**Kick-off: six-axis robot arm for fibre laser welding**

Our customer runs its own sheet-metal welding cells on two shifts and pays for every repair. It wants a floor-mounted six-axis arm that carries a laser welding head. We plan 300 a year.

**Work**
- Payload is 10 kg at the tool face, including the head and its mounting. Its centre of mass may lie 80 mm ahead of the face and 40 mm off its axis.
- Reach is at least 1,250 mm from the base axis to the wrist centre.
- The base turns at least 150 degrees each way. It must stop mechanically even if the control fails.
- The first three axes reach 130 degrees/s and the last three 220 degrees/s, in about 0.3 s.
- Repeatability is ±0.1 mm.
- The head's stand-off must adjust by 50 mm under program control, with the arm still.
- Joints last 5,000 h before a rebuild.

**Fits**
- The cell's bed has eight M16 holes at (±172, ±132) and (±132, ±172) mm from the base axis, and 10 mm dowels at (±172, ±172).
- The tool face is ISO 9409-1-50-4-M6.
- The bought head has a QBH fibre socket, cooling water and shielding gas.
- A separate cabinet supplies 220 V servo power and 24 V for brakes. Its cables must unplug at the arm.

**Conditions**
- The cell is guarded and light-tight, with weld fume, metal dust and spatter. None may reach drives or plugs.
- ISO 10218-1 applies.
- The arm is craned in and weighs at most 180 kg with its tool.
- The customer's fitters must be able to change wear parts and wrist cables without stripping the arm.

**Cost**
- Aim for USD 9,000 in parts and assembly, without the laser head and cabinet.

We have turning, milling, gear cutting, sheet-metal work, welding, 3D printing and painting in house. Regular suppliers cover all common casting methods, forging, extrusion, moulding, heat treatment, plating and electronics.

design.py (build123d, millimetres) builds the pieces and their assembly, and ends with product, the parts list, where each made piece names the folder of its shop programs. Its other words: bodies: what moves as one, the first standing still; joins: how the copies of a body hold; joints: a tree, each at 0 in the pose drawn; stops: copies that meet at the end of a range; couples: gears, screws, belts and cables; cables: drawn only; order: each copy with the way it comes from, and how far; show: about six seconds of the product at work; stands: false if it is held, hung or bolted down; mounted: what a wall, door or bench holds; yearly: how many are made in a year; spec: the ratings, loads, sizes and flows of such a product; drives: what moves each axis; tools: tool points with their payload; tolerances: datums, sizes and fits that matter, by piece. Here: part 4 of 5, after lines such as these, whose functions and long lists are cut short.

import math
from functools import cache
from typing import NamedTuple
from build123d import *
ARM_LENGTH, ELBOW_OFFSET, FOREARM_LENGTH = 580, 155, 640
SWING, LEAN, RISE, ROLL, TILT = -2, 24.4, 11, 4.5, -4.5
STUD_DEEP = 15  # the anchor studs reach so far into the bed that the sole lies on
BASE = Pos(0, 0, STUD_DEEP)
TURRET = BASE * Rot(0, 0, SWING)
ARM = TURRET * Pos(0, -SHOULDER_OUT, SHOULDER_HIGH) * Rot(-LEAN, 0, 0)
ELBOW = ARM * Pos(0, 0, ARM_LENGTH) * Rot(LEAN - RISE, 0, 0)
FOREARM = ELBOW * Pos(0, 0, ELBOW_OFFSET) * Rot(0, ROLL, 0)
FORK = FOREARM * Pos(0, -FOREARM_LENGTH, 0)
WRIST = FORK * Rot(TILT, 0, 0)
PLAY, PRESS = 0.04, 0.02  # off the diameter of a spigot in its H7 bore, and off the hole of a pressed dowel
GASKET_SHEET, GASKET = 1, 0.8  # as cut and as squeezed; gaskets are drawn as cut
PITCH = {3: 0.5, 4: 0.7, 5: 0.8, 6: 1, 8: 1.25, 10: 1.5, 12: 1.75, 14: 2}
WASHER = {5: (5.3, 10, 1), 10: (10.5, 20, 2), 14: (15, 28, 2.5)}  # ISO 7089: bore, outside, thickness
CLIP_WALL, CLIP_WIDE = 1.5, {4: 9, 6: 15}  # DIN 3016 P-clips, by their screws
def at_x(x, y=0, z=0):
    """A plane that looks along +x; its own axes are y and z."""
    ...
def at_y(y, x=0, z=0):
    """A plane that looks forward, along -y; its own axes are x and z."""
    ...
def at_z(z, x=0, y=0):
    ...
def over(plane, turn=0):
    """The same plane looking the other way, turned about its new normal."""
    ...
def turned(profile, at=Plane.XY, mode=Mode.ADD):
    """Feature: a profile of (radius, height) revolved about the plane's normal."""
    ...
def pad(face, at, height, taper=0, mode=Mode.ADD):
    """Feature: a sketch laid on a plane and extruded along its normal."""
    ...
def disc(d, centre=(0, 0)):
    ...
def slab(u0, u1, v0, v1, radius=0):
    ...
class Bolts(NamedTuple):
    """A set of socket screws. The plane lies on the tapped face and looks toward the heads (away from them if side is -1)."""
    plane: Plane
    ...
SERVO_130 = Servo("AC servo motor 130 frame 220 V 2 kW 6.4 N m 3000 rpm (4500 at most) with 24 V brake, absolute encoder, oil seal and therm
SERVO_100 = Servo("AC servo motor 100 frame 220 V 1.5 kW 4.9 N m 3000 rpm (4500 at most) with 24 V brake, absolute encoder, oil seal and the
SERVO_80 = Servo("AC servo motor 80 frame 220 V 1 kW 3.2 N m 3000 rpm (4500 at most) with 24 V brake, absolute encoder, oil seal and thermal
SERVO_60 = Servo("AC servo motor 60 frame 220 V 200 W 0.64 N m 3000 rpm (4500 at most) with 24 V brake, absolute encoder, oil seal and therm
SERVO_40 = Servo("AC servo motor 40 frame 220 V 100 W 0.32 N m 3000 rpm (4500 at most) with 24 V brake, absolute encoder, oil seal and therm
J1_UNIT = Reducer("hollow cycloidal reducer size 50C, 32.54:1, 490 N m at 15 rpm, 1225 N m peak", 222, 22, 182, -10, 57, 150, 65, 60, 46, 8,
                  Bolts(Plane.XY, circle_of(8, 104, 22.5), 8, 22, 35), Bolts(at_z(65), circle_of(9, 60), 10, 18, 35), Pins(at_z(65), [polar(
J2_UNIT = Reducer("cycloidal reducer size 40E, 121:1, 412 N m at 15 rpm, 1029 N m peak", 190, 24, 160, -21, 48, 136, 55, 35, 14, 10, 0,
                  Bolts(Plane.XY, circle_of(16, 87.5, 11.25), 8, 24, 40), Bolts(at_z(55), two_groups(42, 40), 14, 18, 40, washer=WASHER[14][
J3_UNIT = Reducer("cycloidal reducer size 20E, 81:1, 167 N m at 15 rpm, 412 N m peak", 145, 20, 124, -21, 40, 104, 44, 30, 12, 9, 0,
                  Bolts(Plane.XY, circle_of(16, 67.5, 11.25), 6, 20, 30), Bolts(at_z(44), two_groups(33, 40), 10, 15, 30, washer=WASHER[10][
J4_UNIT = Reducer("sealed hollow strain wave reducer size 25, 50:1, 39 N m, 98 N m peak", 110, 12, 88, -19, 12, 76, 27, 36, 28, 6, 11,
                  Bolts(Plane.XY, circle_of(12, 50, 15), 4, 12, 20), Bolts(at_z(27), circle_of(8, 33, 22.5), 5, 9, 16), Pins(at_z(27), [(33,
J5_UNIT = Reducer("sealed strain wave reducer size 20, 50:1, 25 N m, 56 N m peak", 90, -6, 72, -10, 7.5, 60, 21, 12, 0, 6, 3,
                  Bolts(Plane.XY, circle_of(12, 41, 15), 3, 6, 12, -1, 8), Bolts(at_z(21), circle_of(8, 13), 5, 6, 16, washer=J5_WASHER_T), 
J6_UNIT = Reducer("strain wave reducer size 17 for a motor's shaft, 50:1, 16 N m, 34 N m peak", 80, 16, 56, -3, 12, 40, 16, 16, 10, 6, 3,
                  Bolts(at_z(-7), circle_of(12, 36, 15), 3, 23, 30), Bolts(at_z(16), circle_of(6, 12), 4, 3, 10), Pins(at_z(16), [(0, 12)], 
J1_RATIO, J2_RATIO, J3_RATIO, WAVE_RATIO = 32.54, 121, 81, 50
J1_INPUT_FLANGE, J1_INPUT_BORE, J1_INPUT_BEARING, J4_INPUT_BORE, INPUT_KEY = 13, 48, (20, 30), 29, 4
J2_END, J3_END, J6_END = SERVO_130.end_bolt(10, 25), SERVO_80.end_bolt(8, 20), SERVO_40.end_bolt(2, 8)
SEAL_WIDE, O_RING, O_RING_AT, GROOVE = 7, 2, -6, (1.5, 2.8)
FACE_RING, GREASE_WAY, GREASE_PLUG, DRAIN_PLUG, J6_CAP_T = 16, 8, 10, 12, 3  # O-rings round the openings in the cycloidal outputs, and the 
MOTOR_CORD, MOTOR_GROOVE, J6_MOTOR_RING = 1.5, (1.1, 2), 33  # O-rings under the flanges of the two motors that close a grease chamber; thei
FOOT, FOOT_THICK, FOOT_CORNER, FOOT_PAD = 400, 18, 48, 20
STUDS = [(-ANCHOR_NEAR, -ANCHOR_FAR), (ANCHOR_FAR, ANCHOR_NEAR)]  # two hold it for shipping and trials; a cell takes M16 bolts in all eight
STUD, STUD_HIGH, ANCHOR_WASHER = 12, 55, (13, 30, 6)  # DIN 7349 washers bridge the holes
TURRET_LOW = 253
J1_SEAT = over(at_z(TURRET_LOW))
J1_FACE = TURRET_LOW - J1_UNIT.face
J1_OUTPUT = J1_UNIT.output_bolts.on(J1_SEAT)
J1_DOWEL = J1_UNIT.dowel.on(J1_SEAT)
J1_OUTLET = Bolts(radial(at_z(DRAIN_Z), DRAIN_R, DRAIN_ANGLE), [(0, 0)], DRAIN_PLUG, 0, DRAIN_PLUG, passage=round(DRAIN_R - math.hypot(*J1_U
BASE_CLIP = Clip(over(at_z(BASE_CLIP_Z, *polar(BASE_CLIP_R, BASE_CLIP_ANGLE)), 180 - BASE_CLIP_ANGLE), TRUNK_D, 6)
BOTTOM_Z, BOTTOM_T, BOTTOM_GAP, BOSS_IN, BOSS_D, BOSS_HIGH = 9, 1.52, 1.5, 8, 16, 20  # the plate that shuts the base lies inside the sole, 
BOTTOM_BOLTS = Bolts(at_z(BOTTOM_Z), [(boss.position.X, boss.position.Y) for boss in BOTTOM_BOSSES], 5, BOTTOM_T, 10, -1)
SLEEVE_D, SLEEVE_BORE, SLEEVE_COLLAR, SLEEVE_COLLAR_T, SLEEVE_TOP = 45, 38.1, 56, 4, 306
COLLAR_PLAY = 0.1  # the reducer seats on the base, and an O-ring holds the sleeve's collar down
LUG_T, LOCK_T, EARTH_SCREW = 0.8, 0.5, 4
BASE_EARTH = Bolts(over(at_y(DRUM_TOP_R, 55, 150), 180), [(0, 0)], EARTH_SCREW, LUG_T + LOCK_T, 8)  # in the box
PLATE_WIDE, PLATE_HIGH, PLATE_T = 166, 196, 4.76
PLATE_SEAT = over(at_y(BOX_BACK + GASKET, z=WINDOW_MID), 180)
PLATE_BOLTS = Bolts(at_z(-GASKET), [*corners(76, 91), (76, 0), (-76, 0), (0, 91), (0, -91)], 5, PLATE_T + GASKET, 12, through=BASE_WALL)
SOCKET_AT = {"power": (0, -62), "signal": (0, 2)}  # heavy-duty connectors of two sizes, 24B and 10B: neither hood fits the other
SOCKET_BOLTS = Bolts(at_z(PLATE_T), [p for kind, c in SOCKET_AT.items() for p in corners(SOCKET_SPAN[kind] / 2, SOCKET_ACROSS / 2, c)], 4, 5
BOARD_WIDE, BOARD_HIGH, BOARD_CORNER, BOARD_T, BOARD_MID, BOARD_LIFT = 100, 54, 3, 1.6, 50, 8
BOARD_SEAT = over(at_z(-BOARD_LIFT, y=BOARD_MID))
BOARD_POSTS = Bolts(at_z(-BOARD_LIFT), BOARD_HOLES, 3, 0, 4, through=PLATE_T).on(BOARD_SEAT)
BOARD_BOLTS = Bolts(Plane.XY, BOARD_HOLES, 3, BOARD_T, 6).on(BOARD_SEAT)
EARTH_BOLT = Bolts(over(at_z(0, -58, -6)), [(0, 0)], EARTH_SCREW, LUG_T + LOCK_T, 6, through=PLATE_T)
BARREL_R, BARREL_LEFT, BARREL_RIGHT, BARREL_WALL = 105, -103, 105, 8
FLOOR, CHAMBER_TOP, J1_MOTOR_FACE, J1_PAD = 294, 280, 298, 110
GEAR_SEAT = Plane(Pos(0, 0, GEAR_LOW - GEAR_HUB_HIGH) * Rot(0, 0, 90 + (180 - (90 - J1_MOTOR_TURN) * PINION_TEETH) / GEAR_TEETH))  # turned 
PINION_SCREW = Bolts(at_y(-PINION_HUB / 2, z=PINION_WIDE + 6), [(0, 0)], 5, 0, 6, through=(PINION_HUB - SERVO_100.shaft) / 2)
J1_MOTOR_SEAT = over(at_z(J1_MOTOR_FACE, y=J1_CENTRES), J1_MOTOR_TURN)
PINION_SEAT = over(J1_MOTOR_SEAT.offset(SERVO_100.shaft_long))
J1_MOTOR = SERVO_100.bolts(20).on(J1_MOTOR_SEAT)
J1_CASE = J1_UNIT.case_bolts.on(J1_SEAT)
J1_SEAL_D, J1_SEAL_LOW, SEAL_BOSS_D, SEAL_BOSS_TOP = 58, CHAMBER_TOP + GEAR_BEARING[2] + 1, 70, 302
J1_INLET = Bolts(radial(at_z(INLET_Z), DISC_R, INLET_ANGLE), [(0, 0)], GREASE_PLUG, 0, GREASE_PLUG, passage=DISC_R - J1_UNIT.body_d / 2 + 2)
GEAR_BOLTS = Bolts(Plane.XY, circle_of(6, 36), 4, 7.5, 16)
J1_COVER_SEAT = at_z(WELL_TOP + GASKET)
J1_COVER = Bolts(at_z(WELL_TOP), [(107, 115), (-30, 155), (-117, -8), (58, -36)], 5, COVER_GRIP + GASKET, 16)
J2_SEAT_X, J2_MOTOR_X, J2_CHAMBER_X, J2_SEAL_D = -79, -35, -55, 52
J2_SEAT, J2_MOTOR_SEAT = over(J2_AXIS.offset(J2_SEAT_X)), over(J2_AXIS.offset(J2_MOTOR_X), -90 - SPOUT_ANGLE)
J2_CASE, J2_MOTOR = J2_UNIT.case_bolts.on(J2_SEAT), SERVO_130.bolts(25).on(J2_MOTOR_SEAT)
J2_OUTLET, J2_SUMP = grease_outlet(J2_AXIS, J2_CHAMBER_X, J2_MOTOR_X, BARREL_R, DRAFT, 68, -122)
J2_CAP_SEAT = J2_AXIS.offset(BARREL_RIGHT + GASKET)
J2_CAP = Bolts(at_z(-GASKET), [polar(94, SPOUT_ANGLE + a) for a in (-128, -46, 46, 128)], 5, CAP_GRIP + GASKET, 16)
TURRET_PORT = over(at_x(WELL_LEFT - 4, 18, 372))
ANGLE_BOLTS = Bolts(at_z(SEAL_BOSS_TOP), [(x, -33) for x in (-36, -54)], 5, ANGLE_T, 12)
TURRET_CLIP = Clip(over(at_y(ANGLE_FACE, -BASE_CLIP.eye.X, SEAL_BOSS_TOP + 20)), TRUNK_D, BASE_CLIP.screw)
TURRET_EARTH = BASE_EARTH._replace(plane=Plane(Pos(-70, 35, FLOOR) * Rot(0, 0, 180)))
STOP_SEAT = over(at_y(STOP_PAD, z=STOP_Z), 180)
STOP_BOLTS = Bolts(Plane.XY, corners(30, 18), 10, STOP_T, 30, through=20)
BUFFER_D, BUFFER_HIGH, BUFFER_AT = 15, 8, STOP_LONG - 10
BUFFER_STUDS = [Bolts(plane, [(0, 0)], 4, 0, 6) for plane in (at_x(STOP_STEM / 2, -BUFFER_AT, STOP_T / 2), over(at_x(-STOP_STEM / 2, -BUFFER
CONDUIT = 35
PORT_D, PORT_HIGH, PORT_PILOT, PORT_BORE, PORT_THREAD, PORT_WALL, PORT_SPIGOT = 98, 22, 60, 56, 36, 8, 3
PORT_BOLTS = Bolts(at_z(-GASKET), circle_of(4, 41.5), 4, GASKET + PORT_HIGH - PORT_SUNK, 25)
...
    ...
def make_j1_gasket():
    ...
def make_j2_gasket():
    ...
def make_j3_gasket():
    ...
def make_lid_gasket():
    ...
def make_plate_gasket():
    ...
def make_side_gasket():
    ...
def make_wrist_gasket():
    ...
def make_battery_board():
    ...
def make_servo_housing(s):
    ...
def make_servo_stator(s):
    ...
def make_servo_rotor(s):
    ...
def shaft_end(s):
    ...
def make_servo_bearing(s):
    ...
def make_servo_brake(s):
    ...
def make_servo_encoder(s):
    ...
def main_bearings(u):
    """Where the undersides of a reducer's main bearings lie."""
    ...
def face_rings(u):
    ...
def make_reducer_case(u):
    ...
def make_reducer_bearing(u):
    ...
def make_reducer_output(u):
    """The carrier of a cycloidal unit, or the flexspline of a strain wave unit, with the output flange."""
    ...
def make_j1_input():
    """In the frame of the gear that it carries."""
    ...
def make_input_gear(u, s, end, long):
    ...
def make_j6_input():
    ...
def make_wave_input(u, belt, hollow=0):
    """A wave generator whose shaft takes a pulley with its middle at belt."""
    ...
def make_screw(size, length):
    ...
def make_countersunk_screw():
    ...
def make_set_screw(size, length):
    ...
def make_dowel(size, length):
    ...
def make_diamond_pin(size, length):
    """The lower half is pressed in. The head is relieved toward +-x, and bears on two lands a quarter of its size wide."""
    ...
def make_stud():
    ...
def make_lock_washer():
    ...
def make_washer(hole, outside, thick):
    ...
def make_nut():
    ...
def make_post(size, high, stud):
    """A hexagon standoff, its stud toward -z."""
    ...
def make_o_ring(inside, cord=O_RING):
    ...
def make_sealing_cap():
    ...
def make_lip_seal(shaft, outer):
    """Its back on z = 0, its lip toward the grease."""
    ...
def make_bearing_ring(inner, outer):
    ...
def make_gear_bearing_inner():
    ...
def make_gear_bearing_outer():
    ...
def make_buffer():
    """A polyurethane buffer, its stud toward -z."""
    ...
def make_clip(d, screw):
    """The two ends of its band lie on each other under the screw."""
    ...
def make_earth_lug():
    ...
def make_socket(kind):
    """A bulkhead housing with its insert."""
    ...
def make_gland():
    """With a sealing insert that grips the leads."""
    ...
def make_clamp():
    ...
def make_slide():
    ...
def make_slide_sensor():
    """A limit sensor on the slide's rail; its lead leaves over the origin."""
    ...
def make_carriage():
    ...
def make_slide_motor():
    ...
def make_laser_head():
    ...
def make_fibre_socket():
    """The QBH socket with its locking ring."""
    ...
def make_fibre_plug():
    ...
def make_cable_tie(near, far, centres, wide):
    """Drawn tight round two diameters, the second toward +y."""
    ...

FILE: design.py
def make_hose_coupling():
    r, half = COUPLING_D / 2, COUPLING_LONG / 2
    end = [(2, half - 14), (HOSE_D / 2, half - 14), (HOSE_D / 2, half), (r - 1, half), (r - 1, half - 1.5), (r - 2.5, half - 1.5), (r - 2.5, half - 3), (r, half - 3), (r, 5), (r - 1, 4)]
    with BuildPart() as p:
        turned(end + [(u, -v) for u, v in end[::-1]], at_z(half))
    return p.part


def make_motor_plug():
    r, long = MOTOR_PLUG_D / 2, MOTOR_PLUG_LONG
    with BuildPart() as p:
        turned([(0, 0), (r - 2, 0), (r, 6), (r, long / 2 - 4), (r + 1, long / 2 - 3), (r + 1, long / 2 + 3), (r, long / 2 + 4), (r, long - 10), (r - 3, long), (0, long)])
    return p.part


def make_lead_plug(wide, thick, long):
    with BuildPart() as p:
        pad(slab(-wide / 2, wide / 2, -thick / 2, thick / 2, 1), Plane.XY, long)
        pad(slab(-wide / 2 - 1, wide / 2 + 1, -thick / 2 - 1, thick / 2 + 1, 1), at_z(0.4 * long), 0.3 * long)
    return p.part


def make_nozzle():
    with BuildPart() as p:
        turned([(2, 50), (12, 50), (13, 51), (13, 68), (11, 70), (8, 70), (8, 76), (5, 78), (2.5, NOZZLE_TIP), (1, NOZZLE_TIP)], at_x(0, *BEAM))
    return p.part


def make_focus_dial():
    face = at_y(HEAD_Y[0], *DIAL_AT)
    with BuildPart() as p:
        turned([(0, 0), (14, 0), (14, 2), (13, 3), (0, 3)], face)
        pad(hexagon(5), face.offset(1), 2, mode=Mode.SUBTRACT)
        for k in range(12):
            pad(Rot(0, 0, 30 * k) * slab(10, 14, -0.3, 0.3), face.offset(2.7), 1, mode=Mode.SUBTRACT)
    return p.part


def make_fitting():
    with BuildPart() as p:
        turned([(1, -4), (2.5, -4), (2.5, 0), (4.5, 0), (4.5, FITTING_LONG - 1), (4, FITTING_LONG), (3, FITTING_LONG), (3, 6), (1, 6)])
        pad(hexagon(10) - disc(5), Plane.XY, 4)
    return p.part


def make_elbow_fitting():
    with BuildPart() as p:
        turned([(0, -4), (2.5, -4), (2.5, 0), (4.5, 0), (4.5, FITTING_OUT + 4, 2), (0, FITTING_OUT + 4)])
        pad(hexagon(10), Plane.XY, 3)
        turned([(0, 0), (4.2, 0), (4.2, FITTING_LONG), (3, FITTING_LONG), (3, 6), (0, 6)], over(at_y(0, z=FITTING_OUT)))
    return p.part


# Where the units sit
def on(frame, plane):
    return frame * plane.location


SERVOS = {"J1": SERVO_100, "J2": SERVO_130, "J3": SERVO_80, "J4": SERVO_60, "J5": SERVO_60, "J6": SERVO_40}
UNITS = {"J1": J1_UNIT, "J2": J2_UNIT, "J3": J3_UNIT, "J4": J4_UNIT, "J5": J5_UNIT, "J6": J6_UNIT}
MOTOR = {"J1": on(TURRET, J1_MOTOR_SEAT), "J2": on(TURRET, J2_MOTOR_SEAT), "J3": on(ELBOW, J3_MOTOR_SEAT), "J4": on(ELBOW, J4_MOTOR_SEAT), "J5": on(FORK, J5_MOTOR_SEAT), "J6": on(WRIST, J6_MOTOR_SEAT)}
CASE = {"J1": on(TURRET, J1_SEAT), "J2": on(TURRET, J2_SEAT), "J3": on(ELBOW, J3_SEAT), "J4": on(ELBOW, J4_SEAT), "J5": on(FORK, J5_SEAT), "J6": on(WRIST, J6_SEAT)}
OUTPUT = {"J1": on(BASE, J1_SEAT), "J2": on(ARM, HUBS[0].seat), "J3": on(ARM, HUBS[1].seat), "J4": on(FOREARM, at_y(J4_SEAT_Y)), "J5": on(WRIST, J5_SEAT), "J6": CASE["J6"]}
PLATE, GEAR, PINION, LID = on(BASE, PLATE_SEAT), on(TURRET, GEAR_SEAT), on(TURRET, PINION_SEAT), on(ELBOW, LID_SEAT)
NECK, FLANGE, ADAPTER = on(FOREARM, NECK_SEAT), on(WRIST, FLANGE_SEAT), on(WRIST, ADAPTER_SEAT)
PORTS = [on(TURRET, TURRET_PORT.offset(GASKET)), on(ELBOW, ELBOW_PORT.offset(GASKET))]
CLAMPS = [on(ARM, seat) for seat in ARM_CLAMPS] + [on(ELBOW, TOP_CLAMP)]
SIDES = [on(FORK, seat) for seat in SIDE_SEATS]
COVER = {"J1": on(TURRET, J1_COVER_SEAT), "J2": on(TURRET, J2_CAP_SEAT), "J3": on(ELBOW, J3_CAP_SEAT), "wrist": on(WRIST, CROWN_SEAT)}
UNDER = Pos(0, 0, -GASKET)
SMALL_PULLEY = {"J4": MOTOR["J4"] * Pos(0, 0, J4_BELT_Z), "J5": MOTOR["J5"] * Pos(0, 0, J5_BELT_Z)}
LARGE_PULLEY = {"J4": CASE["J4"] * Pos(0, 0, J4_BELT_AT), "J5": CASE["J5"] * Pos(0, 0, -J5_BELT_Z)}
EARTHS = [on(PLATE, EARTH_BOLT.plane), on(BASE, BASE_EARTH.plane), on(WRIST, TOOL_EARTH.plane), on(TURRET, TURRET_EARTH.plane)]
PLUGS = [frame * mouth for frame, sets in ((ARM, GREASE_PLUGS), (TURRET, [J1_INLET, J2_OUTLET]), (ELBOW, [J3_OUTLET])) for b in sets for mouth in b.mouths()]
FACE_RINGS = [OUTPUT[j] * Pos(*spot, UNITS[j].face - GROOVE[0] / 2) for j in ("J2", "J3", "J1") for spot in face_rings(UNITS[j])]
STOP = on(TURRET, STOP_SEAT)
GLANDS = [place * Pos(0, 0, PORT_HIGH + GLAND_RING[2]) for place in PORTS]
CLIPS = {name: (clip, body, on(frame, clip.plane)) for name, clip, body, frame in (("Trunk clip-1", BASE_CLIP, "base", BASE), ("Trunk clip-2", TURRET_CLIP, "turret", TURRET), ("Neck clip-1", NECK_CLIP, "forearm", FORK),
                                                                                   ("Wrist clip-1", CHEEK_CLIP, "forearm", FORK), ("Wrist clip-2", WRIST_CLIP, "wrist", WRIST), ("Neck clip-2", ELBOW_CLIP, "elbow", ELBOW))}
J5_WASHER = OUTPUT["J5"] * Pos(0, 0, J5_UNIT.face + J5_OUTPUT.grip)
J4_JACK_TOP = ELBOW * J4_JACK.mouths(ELBOW_OFFSET - J4_CENTRES + J4_PLATE_TOP + J4_JACK.length - TOP_PAD_HIGH)[0]
BEARING = on(WRIST, at_x(WRIST_LEFT))
TIE_SPAN = Vector(CONDUIT_MOUTH) - Vector(FIBRE_AT)
TIE = on(WRIST, Plane((*FIBRE_AT, TIE_Z), (TIE_SPAN.Y, -TIE_SPAN.X, 0)))
SENSORS = [WRIST * Pos(x, SLIDE_Y[0] + 10, SLIDE_Z[1] + RAIL_HIGH) for x in SENSORS_X]

# Each set of screws: its holes, then the body and frame of each place where it is used.
# The earth screws are plated and locked by toothed washers. The rest are class 12.9 and torqued; they, the set screws and the grease plugs have thread locker, which also seals those that pass a wall.
# The reducers' faces and the forearm's spigots are wetted with anaerobic flange compound, which seals them and adds grip. Neither is drawn or listed as a join
# A bead of sealant, not drawn either, closes the gap round the base's bottom plate
SCREWS = {
    "J1 output screw": (J1_OUTPUT, ("base", BASE)),
    "Connector plate screw": (PLATE_BOLTS, ("base", PLATE)),
    "Bottom plate screw": (BOTTOM_BOLTS, ("base", BASE)),
    "Socket screw": (SOCKET_BOLTS, ("base", PLATE)),
    "Earth screw": (EARTH_BOLT, ("base", PLATE)),
    "Base earth screw": (BASE_EARTH, ("base", BASE)),
    "Board screw": (BOARD_BOLTS, ("base", PLATE)),
    "J1 case screw": (J1_CASE, ("turret", TURRET)),
    "J1 stop screw": (STOP_BOLTS, ("turret", STOP)),
    "Turret earth screw": (TURRET_EARTH, ("turret", TURRET)),
    "Clip angle screw": (ANGLE_BOLTS, ("turret", TURRET)),
    "J1 gear screw": (GEAR_BOLTS, ("J1 input", GEAR)),
    "J1 motor screw": (J1_MOTOR, ("turret", TURRET)),
    "J1 cover screw": (J1_COVER, ("turret", TURRET)),
    "J2 case screw": (J2_CASE, ("turret", TURRET)),
    "J2 motor screw": (J2_MOTOR, ("turret", TURRET)),
    "J2 end screw": (J2_END, ("J2 rotor", MOTOR["J2"])),
    "J2 cap screw": (J2_CAP, ("turret", COVER["J2"])),
    "J2 output screw": (J2_OUTPUT, ("upper arm", ARM)),
    "J3 output screw": (J3_OUTPUT, ("upper arm", ARM)),
    "J3 case screw": (J3_CASE, ("elbow", ELBOW)),
    "J3 motor screw": (J3_MOTOR, ("elbow", ELBOW)),
    "J3 end screw": (J3_END, ("J3 rotor", MOTOR["J3"])),
    "J3 cap screw": (J3_CAP, ("elbow", COVER["J3"])),
    "Trunk clip screw": (BASE_CLIP.bolt, *[use[1:] for use in list(CLIPS.values())[:2]]),
    "Lead clip screw": (NECK_CLIP.bolt, *[use[1:] for use in list(CLIPS.values())[2:]]),
    "Conduit flange screw": (PORT_BOLTS, ("turret", PORTS[0]), ("elbow", PORTS[1])),
    "Clamp screw": (CLAMP_BOLTS, *zip(("upper arm", "upper arm", "elbow"), CLAMPS)),
    "Elbow lid screw": (LID_BOLTS, ("elbow", LID)),
    "J4 case screw": (J4_CASE, ("elbow", ELBOW)),
    "J4 plate screw": (J4_PLATE, ("elbow", on(ELBOW, J4_PLATE_SEAT))),
    "Belt motor screw": (BELT_MOTOR, ("elbow", MOTOR["J4"]), ("forearm", MOTOR["J5"])),
    "J4 output screw": (J4_OUTPUT, ("forearm", FOREARM)),
    "Neck screw": (NECK_BOLTS, ("forearm", NECK)),
    "J5 case screw": (J5_CASE, ("forearm", FORK)),
    "J5 plate screw": (J5_PLATE, ("forearm", MOTOR["J5"])),
    "Support screw": (SUPPORT_BOLTS, ("forearm", on(FORK, SUPPORT_SEAT))),
    "Side cover screw": (SIDE_BOLTS, ("forearm", SIDES[0]), ("forearm", SIDES[1])),
    "J5 output screw": (J5_OUTPUT, ("wrist", WRIST)),
    "J6 case screw": (J6_CASE, ("wrist", WRIST)),
    "J6 motor screw": (J6_MOTOR, ("wrist", MOTOR["J6"])),
    "J6 end screw": (J6_END, ("J6 rotor", MOTOR["J6"])),
    "Wrist lid screw": (CROWN_BOLTS, ("wrist", COVER["wrist"])),
    "J6 output screw": (J6_UNIT.output_bolts, ("flange", CASE["J6"])),
    "Adapter screw": (ADAPTER_BOLTS, ("flange", ADAPTER)),
    "Bracket screw": (BRACKET_BOLTS, ("flange", WRIST)),
    "Tool earth screw": (TOOL_EARTH, ("flange", WRIST)),
    "Slide screw": (SLIDE_BOLTS, ("flange", WRIST)),
    "Mount screw": (MOUNT_BOLTS, ("carriage", WRIST)),
    "Head screw": (HEAD_BOLTS, ("carriage", WRIST)),
}
# Each dowel or diamond pin: its hole, its body and frame, and the piece that it is pressed into
DOWELS = {
    "J1 dowel": (J1_DOWEL.diamond(), "base", BASE, "Base"),
    "J2 dowel": (ARM_DOWELS[0].diamond(), "upper arm", ARM, "Upper arm"),
    "J3 dowel": (ARM_DOWELS[1].diamond(), "upper arm", ARM, "Upper arm"),
    "J4 dowel": (J4_DOWEL.diamond(), "forearm", FOREARM, "J4 ring"),
    "Neck dowel": (NECK_DOWEL, "forearm", NECK, "J4 ring"),
    "Fork dowel": (FORK_DOWEL, "forearm", NECK, "Fork"),
    "J5 dowel": (J5_DOWEL.diamond(), "wrist", WRIST, "Wrist housing"),
    "J6 dowel": (FLANGE_DOWEL, "flange", FLANGE, "Tool flange"),
    "Dowel": (ADAPTER_DOWEL, "flange", ADAPTER, "Tool adapter"),
    "Bracket dowel": (BRACKET_DOWELS.first(), "flange", WRIST, "Tool adapter"),
    "Bracket diamond pin": (BRACKET_DOWELS.diamond(), "flange", WRIST, "Tool adapter"),
    "Slide dowel": (SLIDE_DOWELS.first(), "flange", WRIST, "Bracket"),
    "Slide diamond pin": (SLIDE_DOWELS.diamond(), "flange", WRIST, "Bracket"),
    "Mount dowel": (MOUNT_DOWELS.first(), "carriage", WRIST, "Head mount"),
    "Mount diamond pin": (MOUNT_DOWELS.diamond(), "carriage", WRIST, "Head mount"),
    "Head dowel": (HEAD_DOWELS.first(), "carriage", WRIST, "Head mount"),
    "Head diamond pin": (HEAD_DOWELS.diamond(), "carriage", WRIST, "Head mount"),
}
PULLEY_SCREWS = [(SMALL_PULLEY["J4"], pulley_screw(SERVO_60.shaft, SMALL_HUB)), (LARGE_PULLEY["J4"], pulley_screw(J4_UNIT.input_d, J4_PULLEY_HUB)),
                 (SMALL_PULLEY["J5"], pulley_screw(SERVO_60.shaft, SMALL_HUB)), (LARGE_PULLEY["J5"], pulley_screw(J5_UNIT.input_d, SMALL_HUB))]


def screws(name):
    b, *uses = SCREWS[name]
    return [frame * head * make_screw(b.size, b.length) for _, frame in uses for head in b.mouths(b.grip + b.washer)]


def dowels(name):
    pins, _, frame, _ = DOWELS[name]
    mouth, pin = pins.mouths()[0], (make_diamond_pin if pins.centre else make_dowel)(pins.size, pins.length)
    toward = Plane(mouth).to_local_coords(pins.plane.from_local_coords(pins.centre)) if pins.centre else Vector(1, 0)
    return [frame * mouth * Pos(0, 0, -pins.length / 2) * Rot(0, 0, math.degrees(math.atan2(toward.Y, toward.X))) * pin]


def washers(frame, b):
    """They keep the heads from sinking into the aluminium links."""
    washer = make_washer(*WASHER[b.size])  # ISO 7089
    return [frame * seat * washer for seat in b.mouths(b.grip)]


def clips(name):
    return [place * make_clip(clip.d, clip.screw) for copy, (clip, _, place) in CLIPS.items() if copy.startswith(name)]


def tightened(frame, b):
    """A set screw with its tip at the far end of its hole."""
    return frame * b.mouths(b.length - b.through)[0] * make_set_screw(b.size, b.length)


def motor_bearings(j):
    s = SERVOS[j]
    return [MOTOR[j] * Pos(0, 0, z) * make_servo_bearing(s) for z in (0, s.bearing[2] - s.stator)]


def reducer_bearings(j):
    return [CASE[j] * Pos(0, 0, z) * make_reducer_bearing(UNITS[j]) for z in main_bearings(UNITS[j])]


if __name__ == "__main__":
    side_cover, side_gasket, conduit_flange, gland = make_side_cover(), make_side_gasket(), make_conduit_flange(), make_gland()
    buffer, clamp, fitting, elbow_fitting = make_buffer(), make_clamp(), make_fitting(), make_elbow_fitting()

    countersunk, stud, washer, nut = make_countersunk_screw(), make_stud(), make_washer(*ANCHOR_WASHER), make_nut()
    port_gasket, face_ring, grease_plug = make_port_gasket(), make_o_ring(FACE_RING), make_set_screw(GREASE_PLUG, GREASE_PLUG)
    lock_washer, earth_lug, gland_ring = make_lock_washer(), make_earth_lug(), make_washer(*GLAND_RING)
    break_plug, sensor, hose_tie = make_lead_plug(*BREAK_PLUG_SIZE), make_slide_sensor(), make_cable_tie(HOSE_D, HOSE_D, HOSE_D, HOSE_TIE_WIDE)
    assembly = Compound(children=[
        BASE * make_base(),  # Base-1
        *[BASE * Pos(x, y, STUD_HIGH) * stud for x, y in STUDS],  # Anchor stud
        *[BASE * Pos(x, y, FOOT_PAD) * washer for x, y in STUDS],  # Anchor washer
        *[BASE * Pos(x, y, FOOT_PAD + ANCHOR_WASHER[2]) * nut for x, y in STUDS],  # Anchor nut
        BASE * Pos(0, 0, J1_FACE) * make_j1_sleeve(),  # J1 sleeve-1
        BASE * Pos(0, 0, J1_FACE - COLLAR_PLAY + GROOVE[0] / 2) * make_o_ring(SLEEVE_D),  # Sleeve O-ring-1
        BASE * Pos(0, 0, BOTTOM_Z - BOTTOM_T) * make_bottom_plate(),  # Bottom plate-1
        PLATE * make_connector_plate(),  # Connector plate-1
        PLATE * UNDER * make_plate_gasket(),  # Plate gasket-1
        PLATE * Pos(*SOCKET_AT["power"], PLATE_T) * make_socket("power"),  # Socket-1
        PLATE * Pos(*SOCKET_AT["signal"], PLATE_T) * make_socket("signal"),  # Signal socket-1
        *[PLATE * place * make_post(3, BOARD_LIFT, BOARD_POSTS.length) for place in BOARD_POSTS.mouths()],  # Board post
        on(PLATE, BOARD_SEAT) * make_battery_board(),  # Battery board-1
        *[place * lock_washer for place in EARTHS],  # Earth washer
        *[place * Pos(0, 0, LOCK_T) * earth_lug for place in EARTHS],  # Earth lug
        TURRET * make_turret(),  # Turret-1
        STOP * make_j1_stop(),  # J1 stop-1
        *[on(STOP, b.plane) * buffer for b in BUFFER_STUDS],  # J1 buffer
        on(TURRET, over(at_z(J1_SEAL_LOW + SEAL_WIDE))) * make_lip_seal(SLEEVE_D, J1_SEAL_D),  # J1 seal-1
        GEAR * make_j1_gear(),  # J1 gear-1
        TURRET * Pos(0, 0, CHAMBER_TOP) * make_gear_bearing_inner(),  # J1 bearing inner ring-1
        TURRET * Pos(0, 0, CHAMBER_TOP) * make_gear_bearing_outer(),  # J1 bearing outer ring-1
        MOTOR["J1"] * Pos(0, 0, MOTOR_GROOVE[0] / 2) * make_o_ring(SERVO_100.pilot, MOTOR_CORD),  # J1 flange O-ring-1
        PINION * make_j1_pinion(),  # J1 pinion-1
        tightened(PINION, PINION_SCREW),  # Pinion set screw-1
        COVER["J1"] * make_j1_cover(),  # J1 cover-1
        COVER["J1"] * UNDER * make_j1_gasket(),  # J1 gasket-1
        MOTOR["J2"] * Pos(0, 0, SERVO_130.pilot_high + 0.5) * make_lip_seal(J2_UNIT.input_d, J2_SEAL_D),  # J2 seal-1
        COVER["J2"] * make_j2_cap(),  # J2 cap-1
        COVER["J2"] * UNDER * make_j2_gasket(),  # J2 gasket-1
        TURRET * make_clip_angle(),  # Clip angle-1
        *clips("Trunk clip"),  # Trunk clip
        *clips("Neck clip"),  # Neck clip
        *clips("Wrist clip"),  # Wrist clip
        *[place * conduit_flange for place in PORTS],  # Conduit flange
        *[place * UNDER * port_gasket for place in PORTS],  # Port gasket
        *[place * Pos(0, 0, PORT_HIGH) * gland_ring for place in PORTS],  # Gland ring
        *[place * gland for place in GLANDS],  # Conduit gland
        *[place * clamp for place in CLAMPS],  # Conduit clamp
        ARM * make_upper_arm(),  # Upper arm-1
        *washers(ARM, J2_OUTPUT),  # J2 washer
        *washers(ARM, J3_OUTPUT),  # J3 washer
        *[place * face_ring for place in FACE_RINGS],  # Face O-ring
        *[place * grease_plug for place in PLUGS],  # Grease plug
        on(BASE, J1_OUTLET.plane) * make_set_screw(DRAIN_PLUG, DRAIN_PLUG),  # Drain plug-1
        ELBOW * make_elbow_housing(),  # Elbow housing-1
        MOTOR["J3"] * Pos(0, 0, SERVO_80.pilot_high + 0.5) * make_lip_seal(J3_UNIT.input_d, J3_SEAL_D),  # J3 seal-1
        COVER["J3"] * make_j3_cap(),  # J3 cap-1
        COVER["J3"] * UNDER * make_j3_gasket(),  # J3 gasket-1
        *[on(ELBOW, plane) * break_plug for plane in BREAK_PLUGS],  # Forearm plug
        LID * make_elbow_lid(),  # Elbow lid-1
        LID * UNDER * make_lid_gasket(),  # Lid gasket-1
        *[CASE["J4"] * place * make_post(4, POST_HIGH, J4_POSTS.length) for place in J4_POSTS.mouths()],  # J4 post
        MOTOR["J4"] * make_j4_motor_plate(),  # J4 motor plate-1
        SMALL_PULLEY["J4"] * make_motor_pulley(J4_TEETH[0], False),  # J4 motor pulley-1
        LARGE_PULLEY["J4"] * make_j4_pulley(),  # J4 pulley-1
        SMALL_PULLEY["J4"] * make_belt(J4_TEETH, J4_CENTRES),  # J4 belt-1
        J4_JACK_TOP * make_set_screw(J4_JACK.size, J4_JACK.length),  # J4 jack screw-1
        OUTPUT["J4"] * Pos(0, 0, J4_UNIT.face + J4_COLLAR_T) * Rot(180, 0, 0) * make_j4_sleeve(),  # J4 sleeve-1
        on(FOREARM, RING_SEAT) * make_j4_ring(),  # J4 ring-1
        NECK * make_forearm_neck(),  # Forearm neck-1
        *washers(NECK, NECK_BOLTS),  # Neck washer
        *[NECK * place * countersunk for place in spigot_screws()],  # Fork screw
        FORK * make_fork(),  # Fork-1
        *[place * side_cover for place in SIDES],  # Side cover
        *[place * UNDER * side_gasket for place in SIDES],  # Side gasket
        MOTOR["J5"] * make_j5_motor_plate(),  # J5 motor plate-1
        SMALL_PULLEY["J5"] * make_motor_pulley(J5_TEETH[0], True),  # J5 motor pulley-1
        LARGE_PULLEY["J5"] * make_j5_pulley(),  # J5 pulley-1
        SMALL_PULLEY["J5"] * make_belt(J5_TEETH, J5_CENTRES),  # J5 belt-1
        *[tightened(place, b) for place, b in PULLEY_SCREWS],  # Pulley set screw
        on(FORK, SUPPORT_SEAT) * make_j5_support(),  # J5 support-1
        on(FORK, LINER_SEAT) * make_j5_liner(),  # J5 liner-1
        BEARING * make_bearing_ring(SUPPORT_D, SUPPORT_D + 4),  # J5 bearing inner ring-1
        BEARING * make_bearing_ring(SUPPORT_D + 4.1, BEARING_D),  # J5 bearing outer ring-1
        WRIST * make_wrist_housing(),  # Wrist housing-1
        J5_WASHER * make_j5_washer(),  # J5 washer-1
        COVER["wrist"] * make_wrist_lid(),  # Wrist lid-1
        COVER["wrist"] * UNDER * make_wrist_gasket(),  # Wrist gasket-1
        CASE["J6"] * make_j6_ring(),  # J6 ring-1
        MOTOR["J6"] * Pos(0, 0, MOTOR_GROOVE[0] / 2) * make_o_ring(J6_MOTOR_RING, MOTOR_CORD),  # J6 flange O-ring-1
        CASE["J6"] * Pos(0, 0, J6_UNIT.face) * make_sealing_cap(),  # Sealing cap-1
        FLANGE * make_tool_flange(),  # Tool flange-1
        ADAPTER * make_tool_adapter(),  # Tool adapter-1
        WRIST * make_bracket(),  # Bracket-1
        WRIST * make_slide(),  # Stand-off unit-1
        WRIST * make_carriage(),  # Stand-off carriage-1
        WRIST * make_slide_motor(),  # Stand-off motor-1
        *[place * sensor for place in SENSORS],  # Stand-off sensor
        WRIST * make_head_mount(),  # Head mount-1
        on(WRIST, GAS_WAY.plane.offset(-GAS_RING_DEEP / 2)) * make_o_ring(GAS_RING, GAS_CORD),  # Gas O-ring-1
        WRIST * make_laser_head(),  # Laser head-1
        WRIST * make_fibre_socket(),  # Fibre socket-1
        WRIST * make_fibre_plug(),  # Fibre plug-1
        WRIST * make_nozzle(),  # Nozzle-1
        WRIST * make_focus_dial(),  # Focus dial-1
        *[WRIST * head * make_screw(b.size, b.length) for b in HEAD_SCREWS for head in b.mouths()],  # Head cover screw
        TIE * make_cable_tie(FIBRE_PLUG_D, CONDUIT, TIE_SPAN.length, TIE_WIDE),  # Cable tie-1
        *[WRIST * Pos(spot) * hose_tie for spot in HOSE_TIES],  # Hose tie
        WRIST * Pos(COUPLING_AT) * make_hose_coupling(),  # Hose coupling-1
        WRIST * MOTOR_PLUG_AT * make_motor_plug(),  # Round plug-1
        WRIST * Pos(LEAD_PLUG_AT) * make_lead_plug(*LEAD_PLUG_SIZE),  # Lead plug-1
        *[on(WRIST, plane) * fitting for plane in FITTINGS.values()],  # Fitting
        *[on(WRIST, plane) * elbow_fitting for plane in ELBOW_FITTINGS.values()],  # Elbow fitting
        MOTOR["J1"] * make_servo_housing(SERVO_100),  # J1 motor housing-1
        MOTOR["J1"] * make_servo_stator(SERVO_100),  # J1 stator-1
        MOTOR["J1"] * make_servo_rotor(SERVO_100),  # J1 rotor-1
        *motor_bearings("J1"),  # J1 motor bearing
        MOTOR["J1"] * make_servo_brake(SERVO_100),  # J1 brake-1
        MOTOR["J1"] * make_servo_encoder(SERVO_100),  # J1 encoder-1
        CASE["J1"] * make_reducer_case(J1_UNIT),  # J1 reducer case-1
        *reducer_bearings("J1"),  # J1 main bearing
        OUTPUT["J1"] * make_reducer_output(J1_UNIT),  # J1 reducer output-1
        GEAR * make_j1_input(),  # J1 reducer input-1
        CASE["J1"] * Pos(0, 0, O_RING_AT) * make_o_ring(J1_UNIT.body_d - 2 * GROOVE[0]),  # J1 O-ring-1
        MOTOR["J2"] * make_servo_housing(SERVO_130),  # J2 motor housing-1
        MOTOR["J2"] * make_servo_stator(SERVO_130),  # J2 stator-1
        MOTOR["J2"] * make_servo_rotor(SERVO_130),  # J2 rotor-1
        *motor_bearings("J2"),  # J2 motor bearing
        MOTOR["J2"] * make_servo_brake(SERVO_130),  # J2 brake-1
        MOTOR["J2"] * make_servo_encoder(SERVO_130),  # J2 encoder-1
        CASE["J2"] * make_reducer_case(J2_UNIT),  # J2 reducer case-1
        *reducer_bearings("J2"),  # J2 main bearing
        OUTPUT["J2"] * make_reducer_output(J2_UNIT),  # J2 reducer output-1
        MOTOR["J2"] * make_input_gear(J2_UNIT, SERVO_130, J2_END, 85),  # J2 reducer input-1
        CASE["J2"] * Pos(0, 0, O_RING_AT) * make_o_ring(J2_UNIT.body_d - 2 * GROOVE[0]),  # J2 O-ring-1
        MOTOR["J3"] * make_servo_housing(SERVO_80),  # J3 motor housing-1
        MOTOR["J3"] * make_servo_stator(SERVO_80),  # J3 stator-1
        MOTOR["J3"] * make_servo_rotor(SERVO_80),  # J3 rotor-1
        *motor_bearings("J3"),  # J3 motor bearing
        MOTOR["J3"] * make_servo_brake(SERVO_80),  # J3 brake-1
        MOTOR["J3"] * make_servo_encoder(SERVO_80),  # J3 encoder-1
        CASE["J3"] * make_reducer_case(J3_UNIT),  # J3 reducer case-1
        *reducer_bearings("J3"),  # J3 main bearing
        OUTPUT["J3"] * make_reducer_output(J3_UNIT),  # J3 reducer output-1
        MOTOR["J3"] * make_input_gear(J3_UNIT, SERVO_80, J3_END, 72),  # J3 reducer input-1
        CASE["J3"] * Pos(0, 0, O_RING_AT) * make_o_ring(J3_UNIT.body_d - 2 * GROOVE[0]),  # J3 O-ring-1
        MOTOR["J4"] * make_servo_housing(SERVO_60),  # J4 motor housing-1
        MOTOR["J4"] * make_servo_stator(SERVO_60),  # J4 stator-1
        MOTOR["J4"] * make_servo_rotor(SERVO_60),  # J4 rotor-1
        *motor_bearings("J4"),  # J4 motor bearing
        MOTOR["J4"] * make_servo_brake(SERVO_60),  # J4 brake-1
        MOTOR["J4"] * make_servo_encoder(SERVO_60),  # J4 encoder-1
        CASE["J4"] * make_reducer_case(J4_UNIT),  # J4 reducer case-1
        *reducer_bearings("J4"),  # J4 main bearing
        OUTPUT["J4"] * make_reducer_output(J4_UNIT),  # J4 reducer output-1
        CASE["J4"] * make_wave_input(J4_UNIT, J4_BELT_AT, J4_INPUT_BORE),  # J4 reducer input-1
        MOTOR["J5"] * make_servo_housing(SERVO_60),  # J5 motor housing-1
        MOTOR["J5"] * make_servo_stator(SERVO_60),  # J5 stator-1
        MOTOR["J5"] * make_servo_rotor(SERVO_60),  # J5 rotor-1
        *motor_bearings("J5"),  # J5 motor bearing
        MOTOR["J5"] * make_servo_brake(SERVO_60),  # J5 brake-1
        MOTOR["J5"] * make_servo_encoder(SERVO_60),  # J5 encoder-1
        CASE["J5"] * make_reducer_case(J5_UNIT),  # J5 reducer case-1
        *reducer_bearings("J5"),  # J5 main bearing
        OUTPUT["J5"] * make_reducer_output(J5_UNIT),  # J5 reducer output-1
        CASE["J5"] * make_wave_input(J5_UNIT, -J5_BELT_Z),  # J5 reducer input-1
        MOTOR["J6"] * make_servo_housing(SERVO_40),  # J6 motor housing-1
        MOTOR["J6"] * make_servo_stator(SERVO_40),  # J6 stator-1
        MOTOR["J6"] * make_servo_rotor(SERVO_40),  # J6 rotor-1
        *motor_bearings("J6"),  # J6 motor bearing
        MOTOR["J6"] * make_servo_brake(SERVO_40),  # J6 brake-1
        MOTOR["J6"] * make_servo_encoder(SERVO_40),  # J6 encoder-1
        CASE["J6"] * make_reducer_case(J6_UNIT),  # J6 reducer case-1
        *reducer_bearings("J6"),  # J6 main bearing
        OUTPUT["J6"] * make_reducer_output(J6_UNIT),  # J6 reducer output-1
        MOTOR["J6"] * make_j6_input(),  # J6 reducer input-1
        *screws("J1 output screw"),  # J1 output screw
        *screws("Connector plate screw"),  # Connector plate screw
        *screws("Bottom plate screw"),  # Bottom plate screw
        *screws("Socket screw"),  # Socket screw
        *screws("Earth screw"),  # Earth screw
        *screws("Base earth screw"),  # Base earth screw
        *screws("Board screw"),  # Board screw
        *screws("J1 case screw"),  # J1 case screw
        *screws("J1 stop screw"),  # J1 stop screw
        *screws("Turret earth screw"),  # Turret earth screw
        *screws("Clip angle screw"),  # Clip angle screw
        *screws("J1 gear screw"),  # J1 gear screw
        *screws("J1 motor screw"),  # J1 motor screw
        *screws("J1 cover screw"),  # J1 cover screw
        *screws("J2 case screw"),  # J2 case screw
        *screws("J2 motor screw"),  # J2 motor screw
        *screws("J2 end screw"),  # J2 end screw
        *screws("J2 cap screw"),  # J2 cap screw
        *screws("J2 output screw"),  # J2 output screw
        *screws("J3 output screw"),  # J3 output screw
        *screws("J3 case screw"),  # J3 case screw
        *screws("J3 motor screw"),  # J3 motor screw
        *screws("J3 end screw"),  # J3 end screw
        *screws("J3 cap screw"),  # J3 cap screw
        *screws("Trunk clip screw"),  # Trunk clip screw
        *screws("Lead clip screw"),  # Lead clip screw
        *screws("Conduit flange screw"),  # Conduit flange screw
        *screws("Clamp screw"),  # Clamp screw
        *screws("Elbow lid screw"),  # Elbow lid screw
        *screws("J4 case screw"),  # J4 case screw
        *screws("J4 plate screw"),  # J4 plate screw
        *screws("Belt motor screw"),  # Belt motor screw
        *screws("J4 output screw"),  # J4 output screw
        *screws("Neck screw"),  # Neck screw
        *screws("J5 case screw"),  # J5 case screw
        *screws("J5 plate screw"),  # J5 plate screw
        *screws("Support screw"),  # Support screw
        *screws("Side cover screw"),  # Side cover screw
        *screws("J5 output screw"),  # J5 output screw
        *screws("J6 case screw"),  # J6 case screw
        *screws("J6 motor screw"),  # J6 motor screw
        *screws("J6 end screw"),  # J6 end screw
        *screws("Wrist lid screw"),  # Wrist lid screw
        *screws("J6 output screw"),  # J6 output screw
        *screws("Adapter screw"),  # Adapter screw
        *screws("Bracket screw"),  # Bracket screw
        *screws("Tool earth screw"),  # Tool earth screw
        *screws("Slide screw"),  # Slide screw
        *screws("Mount screw"),  # Mount screw
        *screws("Head screw"),  # Head screw
        *dowels("J1 dowel"),  # J1 dowel
        *dowels("J2 dowel"),  # J2 dowel
        *dowels("J3 dowel"),  # J3 dowel
        *dowels("J4 dowel"),  # J4 dowel
        *dowels("Neck dowel"),  # Neck dowel
        *dowels("Fork dowel"),  # Fork dowel
        *dowels("J5 dowel"),  # J5 dowel
        *dowels("J6 dowel"),  # J6 dowel
        *dowels("Dowel"),  # Dowel
        *dowels("Bracket dowel"),  # Bracket dowel
        *dowels("Bracket diamond pin"),  # Bracket diamond pin
        *dowels("Slide dowel"),  # Slide dowel
        *dowels("Slide diamond pin"),  # Slide diamond pin
        *dowels("Mount dowel"),  # Mount dowel
        *dowels("Mount diamond pin"),  # Mount diamond pin
        *dowels("Head dowel"),  # Head dowel
        *dowels("Head diamond pin"),  # Head diamond pin
    ])


def at(place, *point):
    return [round(c, 3) for c in (place * Pos(*point or (0, 0, 0))).position]


def along(place, *way):
    return [round(c, 6) for c in (place * Pos(*way or (0, 0, 1))).position - place.position]


def named(*names):
    """Copies by name; a name without a number is the piece's only copy."""
    return [name if name.rpartition("-")[2].isdigit() else name + "-1" for name in names]


def numbered(name, count, first=1):
    return [f"{name}-{first + k}" for k in range(count)]


def screw_set(name, use=0):
    count = len(SCREWS[name][0].spots)
    return numbered(name, count, 1 + use * count)


def dowel_set(name):
    return numbered(name, len(DOWELS[name][0].spots))


def motor_fixed(j):
    return named(*[f"{j} {part}" for part in ("motor housing", "stator", "motor bearing-1", "motor bearing-2", "brake", "encoder")])


def reducer_fixed(j):
    return named(f"{j} reducer case") + numbered(f"{j} main bearing", len(main_bearings(UNITS[j])))


def made(name, material, finish, threads=()):
    return name, {"folder": name.lower().replace(" ", "_"), "material": material, "finish": finish, **({"threads": list(threads)} if threads else {})}


def bought(name, what, finish, material, grams, *tapped_holes, male=()):
    threads = [t for b in tapped_holes for t in b.threads()] + [{"male": True, "d": d, "pitch": pitch, "from": [0, 0, 0], "to": [0, 0, -long]} for d, pitch, long in male]
    return name, {"bought": what, "finish": finish, "material": material, "grams": round(grams, 1), **({"threads": threads} if threads else {})}


def servo_pieces(j):
    s = SERVOS[j]
    return [bought(f"{j} motor housing", s.name, "black paint", "aluminium", 0.24 * s.grams), bought(f"{j} stator", s.name, "copper", "electrical steel", 0.35 * s.grams),
            bought(f"{j} rotor", s.name, "steel", "steel", 0.19 * s.grams, shaft_end(s)), bought(f"{j} motor bearing", s.name, "steel", "bearing steel 100Cr6", 0.015 * s.grams),
            bought(f"{j} brake", s.name, "zinc steel", "steel", 0.15 * s.grams), bought(f"{j} encoder", s.name, "#b0281e plastic", "PA6-GF30", 0.04 * s.grams)]


def reducer_pieces(j):
    u = UNITS[j]
    case, bearing, output, drive = u.grams
    return [bought(f"{j} reducer case", u.name, "blackened steel", "steel", case, *[J4_POSTS] * (j == "J4")), bought(f"{j} main bearing", u.name, "steel", "bearing steel 100Cr6", bearing),
            bought(f"{j} reducer output", u.name, "steel", "steel", output, u.output_bolts), bought(f"{j} reducer input", u.name, "steel", "steel", drive, *[GEAR_BOLTS] * (j == "J1"))]


def dowel_piece(name, pins):
    if pins.centre:
        return bought(name, f"diamond dowel pin {pins.size} m6 x {pins.length}, hardened and ground, head {pins.size - PLAY:g}", "steel", "steel", 0.005 * pins.size ** 2 * pins.length)
    return name, {"bought": f"ISO2338 {pins.size}x{pins.length}"}


def post_piece(name, size, high, stud, grams):
    return bought(name, f"hexagon standoff M{size} x {high}, male and female", "zinc steel", "steel", grams, Bolts(at_z(high), [(0, 0)], size, 0, 0, through=min(high - 2, 2.5 * size)), male=[(size, PITCH[size], stud)])

GREEN, CAST_AL, BAR_AL, NBR = "#62b552 paint", "aluminium A356", "aluminium 6061-T6", "rubber NBR"
LASER_HEAD, STAND_OFF, BEARING_6807 = "fibre laser welding head, QBH, water-cooled, 24 V 5 W", "stand-off actuator: ball screw slide, 60 stroke, 4 lead, with 220 V 100 W servo motor, 24 V brake, encoder and limit switches", "ball bearing 6807-2RS C3, 35 x 47 x 7"
GLAND_SEAT = {"male": False, "d": PORT_THREAD, "pitch": 1.5, "from": [0, 0, PORT_HIGH], "to": [0, 0, PORT_HIGH - PORT_WALL]}

PIECES = dict([
    made("Base", "ductile iron", GREEN), made("Turret", "ductile iron", GREEN),
    *[made(name, CAST_AL, GREEN) for name in ("Upper arm", "Elbow housing", "Forearm neck", "Fork", "Wrist housing", "J1 cover", "J2 cap", "J3 cap", "Side cover")],
    *[made(name, BAR_AL, GREEN) for name in ("J4 ring", "Wrist lid")], made("Conduit flange", BAR_AL, GREEN, [GLAND_SEAT]), made("Elbow lid", "aluminium 5052-H32", GREEN),
    made("Connector plate", "mild steel S235", GREEN), *[made(name, "mild steel S235", "zinc steel") for name in ("J4 motor plate", "J5 motor plate", "J1 stop", "J5 washer", "Bottom plate", "Clip angle")],
    *[made(name, "case-hardening steel 16MnCr5", "steel") for name in ("J1 gear", "J1 pinion")],
    *[made(name, "steel C45", "blackened steel") for name in ("J1 sleeve", "J5 support", "J6 ring", "Tool flange")],
    *[made(name, BAR_AL, "aluminium") for name in ("J4 pulley", "J5 pulley", "Tool adapter", "Bracket", "Head mount")],
    *[made(name, "acetal (POM)", "white plastic") for name in ("J4 sleeve", "J5 liner")], made("Battery board", "FR4", "green plastic"),
    *[made(f"{name} gasket", NBR, "black rubber") for name in ("J1", "J2", "J3", "Lid", "Plate", "Port", "Side", "Wrist")],
    *[piece for j in UNITS for piece in servo_pieces(j) + reducer_pieces(j)],
    *[(f"{j} O-ring", {"bought": f"ORING {UNITS[j].body_d - 2 * GROOVE[0]:g}x{O_RING}"}) for j in ("J1", "J2", "J3")],
    *[(f"{name} O-ring", {"bought": f"ORING {inside}x{cord}"}) for name, inside, cord in (("Sleeve", SLEEVE_D, O_RING), ("Face", FACE_RING, O_RING), ("Gas", GAS_RING, GAS_CORD),
                                                                                          ("J1 flange", SERVO_100.pilot, MOTOR_CORD), ("J6 flange", J6_MOTOR_RING, MOTOR_CORD))],
    bought("Sealing cap", f"sealing cap {J6_UNIT.hole} x {J6_CAP_T}, NBR on steel", "black rubber", NBR, 0.6),
    *[bought(f"{j} seal", f"radial shaft seal {d} x {outer} x {SEAL_WIDE}, NBR", "black rubber", NBR, 12) for j, d, outer in (("J1", SLEEVE_D, J1_SEAL_D), ("J2", J2_UNIT.input_d, J2_SEAL_D), ("J3", J3_UNIT.input_d, J3_SEAL_D))],
    *[bought(f"J1 bearing {part} ring", "ball bearing 6812 C3, 60 x 78 x 10", "steel", "bearing steel 100Cr6", grams) for part, grams in (("inner", 36), ("outer", 68))],
    *[bought(f"J5 bearing {part} ring", BEARING_6807, "steel", "bearing steel 100Cr6", grams) for part, grams in (("inner", 10), ("outer", 19))],
    *[bought(f"{j} motor pulley", f"timing pulley HTD 3M, {teeth[0]} teeth, {flanges}, bore 14 with keyway", "aluminium", "aluminium", 25, pulley_screw(SERVO_60.shaft, SMALL_HUB))
      for j, teeth, flanges in (("J4", J4_TEETH, "one flange"), ("J5", J5_TEETH, "two flanges"))],
    *[bought(f"{j} belt", f"timing belt HTD {long}-3M-{BELT_WIDE}", "black rubber", "rubber CR", 0.022 * long) for j, long in (("J4", J4_BELT), ("J5", J5_BELT))],
    post_piece("J4 post", 4, POST_HIGH, J4_POSTS.length, 8), post_piece("Board post", 3, BOARD_LIFT, BOARD_POSTS.length, 1.5),
    bought("J1 buffer", f"polyurethane buffer {BUFFER_D} x {BUFFER_HIGH} with M4 stud, 90 Shore A", "black plastic", "TPU", 4, male=[(4, PITCH[4], BUFFER_STUDS[0].length)]),
    bought("Socket", "heavy-duty bulkhead connector, size 24B, modular: 9 poles 400 V 40 A, 24 poles 250 V 10 A, and earth", "grey paint", "aluminium", 380),
    bought("Signal socket", "heavy-duty bulkhead connector, size 10B, 42 poles 10 A and earth", "grey paint", "aluminium", 170),
    *[bought(name, f"cushioned P-clip DIN 3016, {clip.d} x {CLIP_WIDE[clip.screw]}", "zinc steel", "steel", grams) for name, clip, grams in (("Trunk clip", BASE_CLIP, 20), ("Neck clip", NECK_CLIP, 4), ("Wrist clip", WRIST_CLIP, 3))],
    bought("Cable tie", f"cable tie {TIE_WIDE} wide, 220 N", "black plastic", "PA6", 1), bought("Hose tie", f"cable tie {HOSE_TIE_WIDE} wide", "black plastic", "PA6", 0.2),
    bought("Lead plug", "inline plug and socket, IP67, 4 poles, 24 V 2 A, in a silicone-coated glass sleeve", "white plastic", "PA6", 5), bought("Forearm plug", "inline plug and socket, 6 poles, 250 V 5 A, latched and coded", "white plastic", "PA6", 5),
    bought("Round plug", "round inline plug and socket, IP67, 12 poles, 250 V 5 A, in a silicone-coated glass sleeve", "black plastic", "PA6", 18), bought("Hose coupling", f"push-in union for {HOSE_D} mm tube", "black plastic", "acetal (POM)", 5),
    bought("Gland ring", f"sealing ring for M{PORT_THREAD}", "aluminium", "aluminium", 4),
    bought("Conduit gland", "conduit gland M36 x 1.5 for corrugated conduit NW29", "black plastic", "PA6", 28, male=[(PORT_THREAD, 1.5, PORT_WALL)]),
    bought("Conduit clamp", "conduit clamp NW29", "black plastic", "PA6", 42),
    bought("Stand-off unit", STAND_OFF, "aluminium", "aluminium", 680, SLIDE_BOLTS), bought("Stand-off carriage", STAND_OFF, "aluminium", "aluminium", 170, MOUNT_BOLTS), bought("Stand-off motor", STAND_OFF, "black paint", "steel", 450),
    bought("Stand-off sensor", STAND_OFF, "black plastic", "PA6", 2),
    bought("Laser head", LASER_HEAD, "black paint", "aluminium", 1650, HEAD_BOLTS, *HEAD_PORTS, *HEAD_SCREWS), bought("Head cover screw", LASER_HEAD, "stainless steel", "stainless steel 304", 0.7, male=[(3, PITCH[3], 6)]),
    bought("Fibre socket", LASER_HEAD, "aluminium", "aluminium", 130),
    bought("Fibre plug", LASER_HEAD, "grey paint", "stainless steel 304", 110, *FIBRE_PORTS), bought("Nozzle", LASER_HEAD, "stainless steel", "stainless steel 304", 70), bought("Focus dial", LASER_HEAD, "aluminium", "aluminium", 5),
    *[bought(name, f"push-in {name.lower()} M5 for 6 mm tube", "nickel", "brass", 6, male=[(5, PITCH[5], 4)]) for name in ("Fitting", "Elbow fitting")],
    *[(name, {"bought": f"ISO4762 M{b.size}x{b.length}", "finish": "zinc steel" if "earth" in name.lower() else "blackened steel"}) for name, (b, *_) in SCREWS.items()],
    *[(name, {"bought": what, "finish": "blackened steel"}) for name, what in (("Fork screw", "ISO10642 M5x16"), ("Pinion set screw", "ISO4026 M5x6"), ("Pulley set screw", "ISO4026 M4x5"), ("Grease plug", f"ISO4026 M{GREASE_PLUG}x{GREASE_PLUG}"),
                                                                             ("Drain plug", f"ISO4026 M{DRAIN_PLUG}x{DRAIN_PLUG}"))],
    bought("J4 jack screw", f"long socket set screw DIN 913 M{J4_JACK.size} x {J4_JACK.length}", "blackened steel", "steel", 8.5, male=[(J4_JACK.size, PITCH[J4_JACK.size], J4_JACK.length)]),
    ("Anchor stud", {"bought": f"ROD M{STUD}x{STUD_HIGH + STUD_DEEP}", "finish": "zinc steel"}), bought("Earth lug", "ring terminal M4, 2.5 mm2", "tin", "copper", 1),
    bought("Earth washer", "toothed lock washer DIN 6798 A 4.3", "zinc steel", "spring steel", 0.2),
    *[(f"{name} washer", {"bought": f"ISO7089 M{b.size}", "finish": "blackened steel"}) for name, b in (("J2", J2_OUTPUT), ("J3", J3_OUTPUT), ("Neck", NECK_BOLTS))],
    *[dowel_piece(name, pins) for name, (pins, *_) in DOWELS.items()],
    bought("Anchor washer", f"heavy washer DIN 7349 {ANCHOR_WASHER[0]}", "zinc steel", "steel", 27), ("Anchor nut", {"bought": f"ISO4032 M{STUD}", "finish": "zinc steel"}),
])

HEAD_PARTS = named("Laser head", "Fibre socket", "Fibre plug", "Nozzle", "Focus dial") + numbered("Head cover screw", sum(len(b.spots) for b in HEAD_SCREWS))
FOREARM_PLUGS, SLIDE_SENSORS = numbered("Forearm plug", len(BREAK_PLUGS)), numbered("Stand-off sensor", len(SENSORS))
NECK_WASHERS = numbered("Neck washer", len(NECK_BOLTS.spots))
OUTPUT_WASHERS = {j: numbered(f"{j} washer", len(UNITS[j].output_bolts.spots)) for j in ("J2", "J3")}
BODIES = {
    "base": named("Base", "J1 reducer output"),
    "turret": named("Turret", "J1 stop", "J1 seal", "J1 O-ring", "J1 cover", "J1 gasket", "J2 seal", "J2 O-ring", "J2 cap", "J2 gasket", "Clip angle", "Earth washer-4", "Earth lug-4", "Conduit flange-1", "Port gasket-1", "Gland ring-1", "Conduit gland-1")
    + named("J1 bearing outer ring", "J1 flange O-ring") + numbered("J1 buffer", 2) + numbered("Grease plug", 2, 3) + motor_fixed("J1") + reducer_fixed("J1") + motor_fixed("J2") + reducer_fixed("J2"),
    "upper arm": named("Upper arm", "J2 reducer output", "J3 reducer output") + numbered("Grease plug", 2) + numbered("Conduit clamp", 2) + numbered("Face O-ring", 4) + OUTPUT_WASHERS["J2"] + OUTPUT_WASHERS["J3"],
    "elbow": named("Elbow housing", "J3 seal", "J3 O-ring", "J3 cap", "J3 gasket", "Elbow lid", "Lid gasket", "Conduit flange-2", "Port gasket-2", "Gland ring-2", "Conduit gland-2", "Conduit clamp-3", "Grease plug-5", "J4 motor plate", "J4 belt", "J4 jack screw")
    + FOREARM_PLUGS + numbered("J4 post", 4) + motor_fixed("J3") + reducer_fixed("J3") + motor_fixed("J4") + reducer_fixed("J4"),
    "forearm": named("J4 reducer output", "J4 sleeve", "J4 ring", "Forearm neck", "Fork", "J5 motor plate", "J5 belt", "J5 support", "J5 liner", "J5 bearing inner ring")
    + NECK_WASHERS + numbered("Fork screw", SPIGOT_SCREWS) + numbered("Side cover", 2) + numbered("Side gasket", 2) + motor_fixed("J5") + reducer_fixed("J5"),
    "wrist": named("Wrist housing", "J5 reducer output", "J5 washer", "J5 bearing outer ring", "Wrist lid", "Wrist gasket", "J6 ring", "J6 flange O-ring") + motor_fixed("J6") + reducer_fixed("J6"),
    "flange": named("J6 reducer output", "Sealing cap", "Tool flange", "Tool adapter", "Bracket", "Earth washer-3", "Earth lug-3", "Stand-off unit", "Stand-off motor", "Round plug") + SLIDE_SENSORS,
    "carriage": named("Stand-off carriage", "Head mount", "Gas O-ring", "Cable tie", "Lead plug", "Hose coupling") + numbered("Hose tie", len(HOSE_TIES))
    + HEAD_PARTS + numbered("Fitting", len(FITTINGS)) + numbered("Elbow fitting", len(ELBOW_FITTINGS)),
    "J1 input": named("J1 reducer input", "J1 gear", "J1 bearing inner ring"),
    "J1 rotor": named("J1 rotor", "J1 pinion", "Pinion set screw"),
    **{f"{j} rotor": named(f"{j} rotor", f"{j} reducer input") for j in ("J2", "J3", "J6")},
    "J4 rotor": named("J4 rotor", "J4 motor pulley", "Pulley set screw-1"),
    "J4 input": named("J4 reducer input", "J4 pulley", "Pulley set screw-2"),
    "J5 rotor": named("J5 rotor", "J5 motor pulley", "Pulley set screw-3"),
    "J5 input": named("J5 reducer input", "J5 pulley", "Pulley set screw-4"),
}
for name, (_, *uses) in SCREWS.items():
    for use, (body, _) in enumerate(uses):
        BODIES[body] += screw_set(name, use)
for name, (_, body, *_) in DOWELS.items():
    BODIES[body] += dowel_set(name)
for copy, (_, body, _) in CLIPS.items():
    BODIES[body].append(copy)

# Each axis: the links it joins, the link that carries its drive, its frame and direction, its range from the pose, then N m rated and peak, and degrees a second.
# A torque is within what both the motor, through its gearing, and the reducer give. The rated ones hold for 6,000 h at a mean of 15 rpm, to which the controller
# limits the duty of J2 and J3; run at full speed throughout, these two would bear 354 and 127 N m, less than the 377 and 131 of the level arm with its payload.
# The controller keeps the links and the tool apart. J1 has a hard stop;
# the other axes have safety-rated limits in the controller (ISO 10218-1), and their brakes fall when it trips
AXES = {
    "J1": ("base", "turret", "turret", TURRET * Pos(0, 0, TURRET_LOW), (0, 0, 1), (-165 - SWING, 165 - SWING), 410, 980, 163),
    "J2": ("turret", "upper arm", "turret", ARM * Pos(BARREL_LEFT, 0, 0), (1, 0, 0), (LEAN - 70, LEAN + 95), 410, 1020, 148),
    "J3": ("upper arm", "elbow", "elbow", ELBOW * Pos(ELBOW_LEFT, 0, 0), (1, 0, 0), (RISE - LEAN - 75, RISE - LEAN + 85), 165, 410, 223),
    "J4": ("elbow", "forearm", "elbow", FOREARM * Pos(0, NOSE_FRONT, 0), (0, 1, 0), (-180 - ROLL, 180 - ROLL), 32, 90, 250),
    "J5": ("forearm", "wrist", "forearm", FORK, (1, 0, 0), (-90 - TILT - 115, -90 - TILT + 115), 25, 56, 270),
    "J6": ("wrist", "flange", "wrist", FLANGE, (0, 0, 1), (-360, 360), 11, 33, 337),
}
INPUTS = {"J1": GEAR, "J4": CASE["J4"], "J5": CASE["J5"]}
# In a two-stage cycloidal reducer the output turns the same way as the input; at J1 and J3 it is the case that rides on the moving link
RATIOS = {"J1": -J1_RATIO, "J2": J2_RATIO, "J3": -J3_RATIO, "J4": -WAVE_RATIO, "J5": -WAVE_RATIO, "J6": -WAVE_RATIO}


def hinge(name, fixed, moving, place, axis, **more):
    return {"name": name, "type": "hinge", "on": fixed, "moves": moving, "at": at(place), "axis": axis, **more}


JOINTS = [hinge(j, fixed, moving, place, along(place, *way), range=[round(a, 1) for a in travel]) for j, (fixed, moving, _, place, way, travel, *_) in AXES.items()]
JOINTS[5]["after"] = {"J5": -90 - TILT}  # the bare flange has this range at any J5; this tool only with the wrist near straight, and as far as its conduit winds
JOINTS += [hinge(f"{j} {part}", AXES[j][2], f"{j} {part}", place, along(AXES[j][3], *AXES[j][4])) for part, places in (("input", INPUTS), ("rotor", MOTOR)) for j, place in places.items()]
JOINTS += [{"name": "stand-off", "type": "slide", "on": "flange", "moves": "carriage", "at": at(WRIST, sum(RUNNER_X) / 2, SLIDE_Y[0], SLIDE_MID[1]), "axis": along(WRIST, 1, 0, 0), "range": list(STROKE)}]
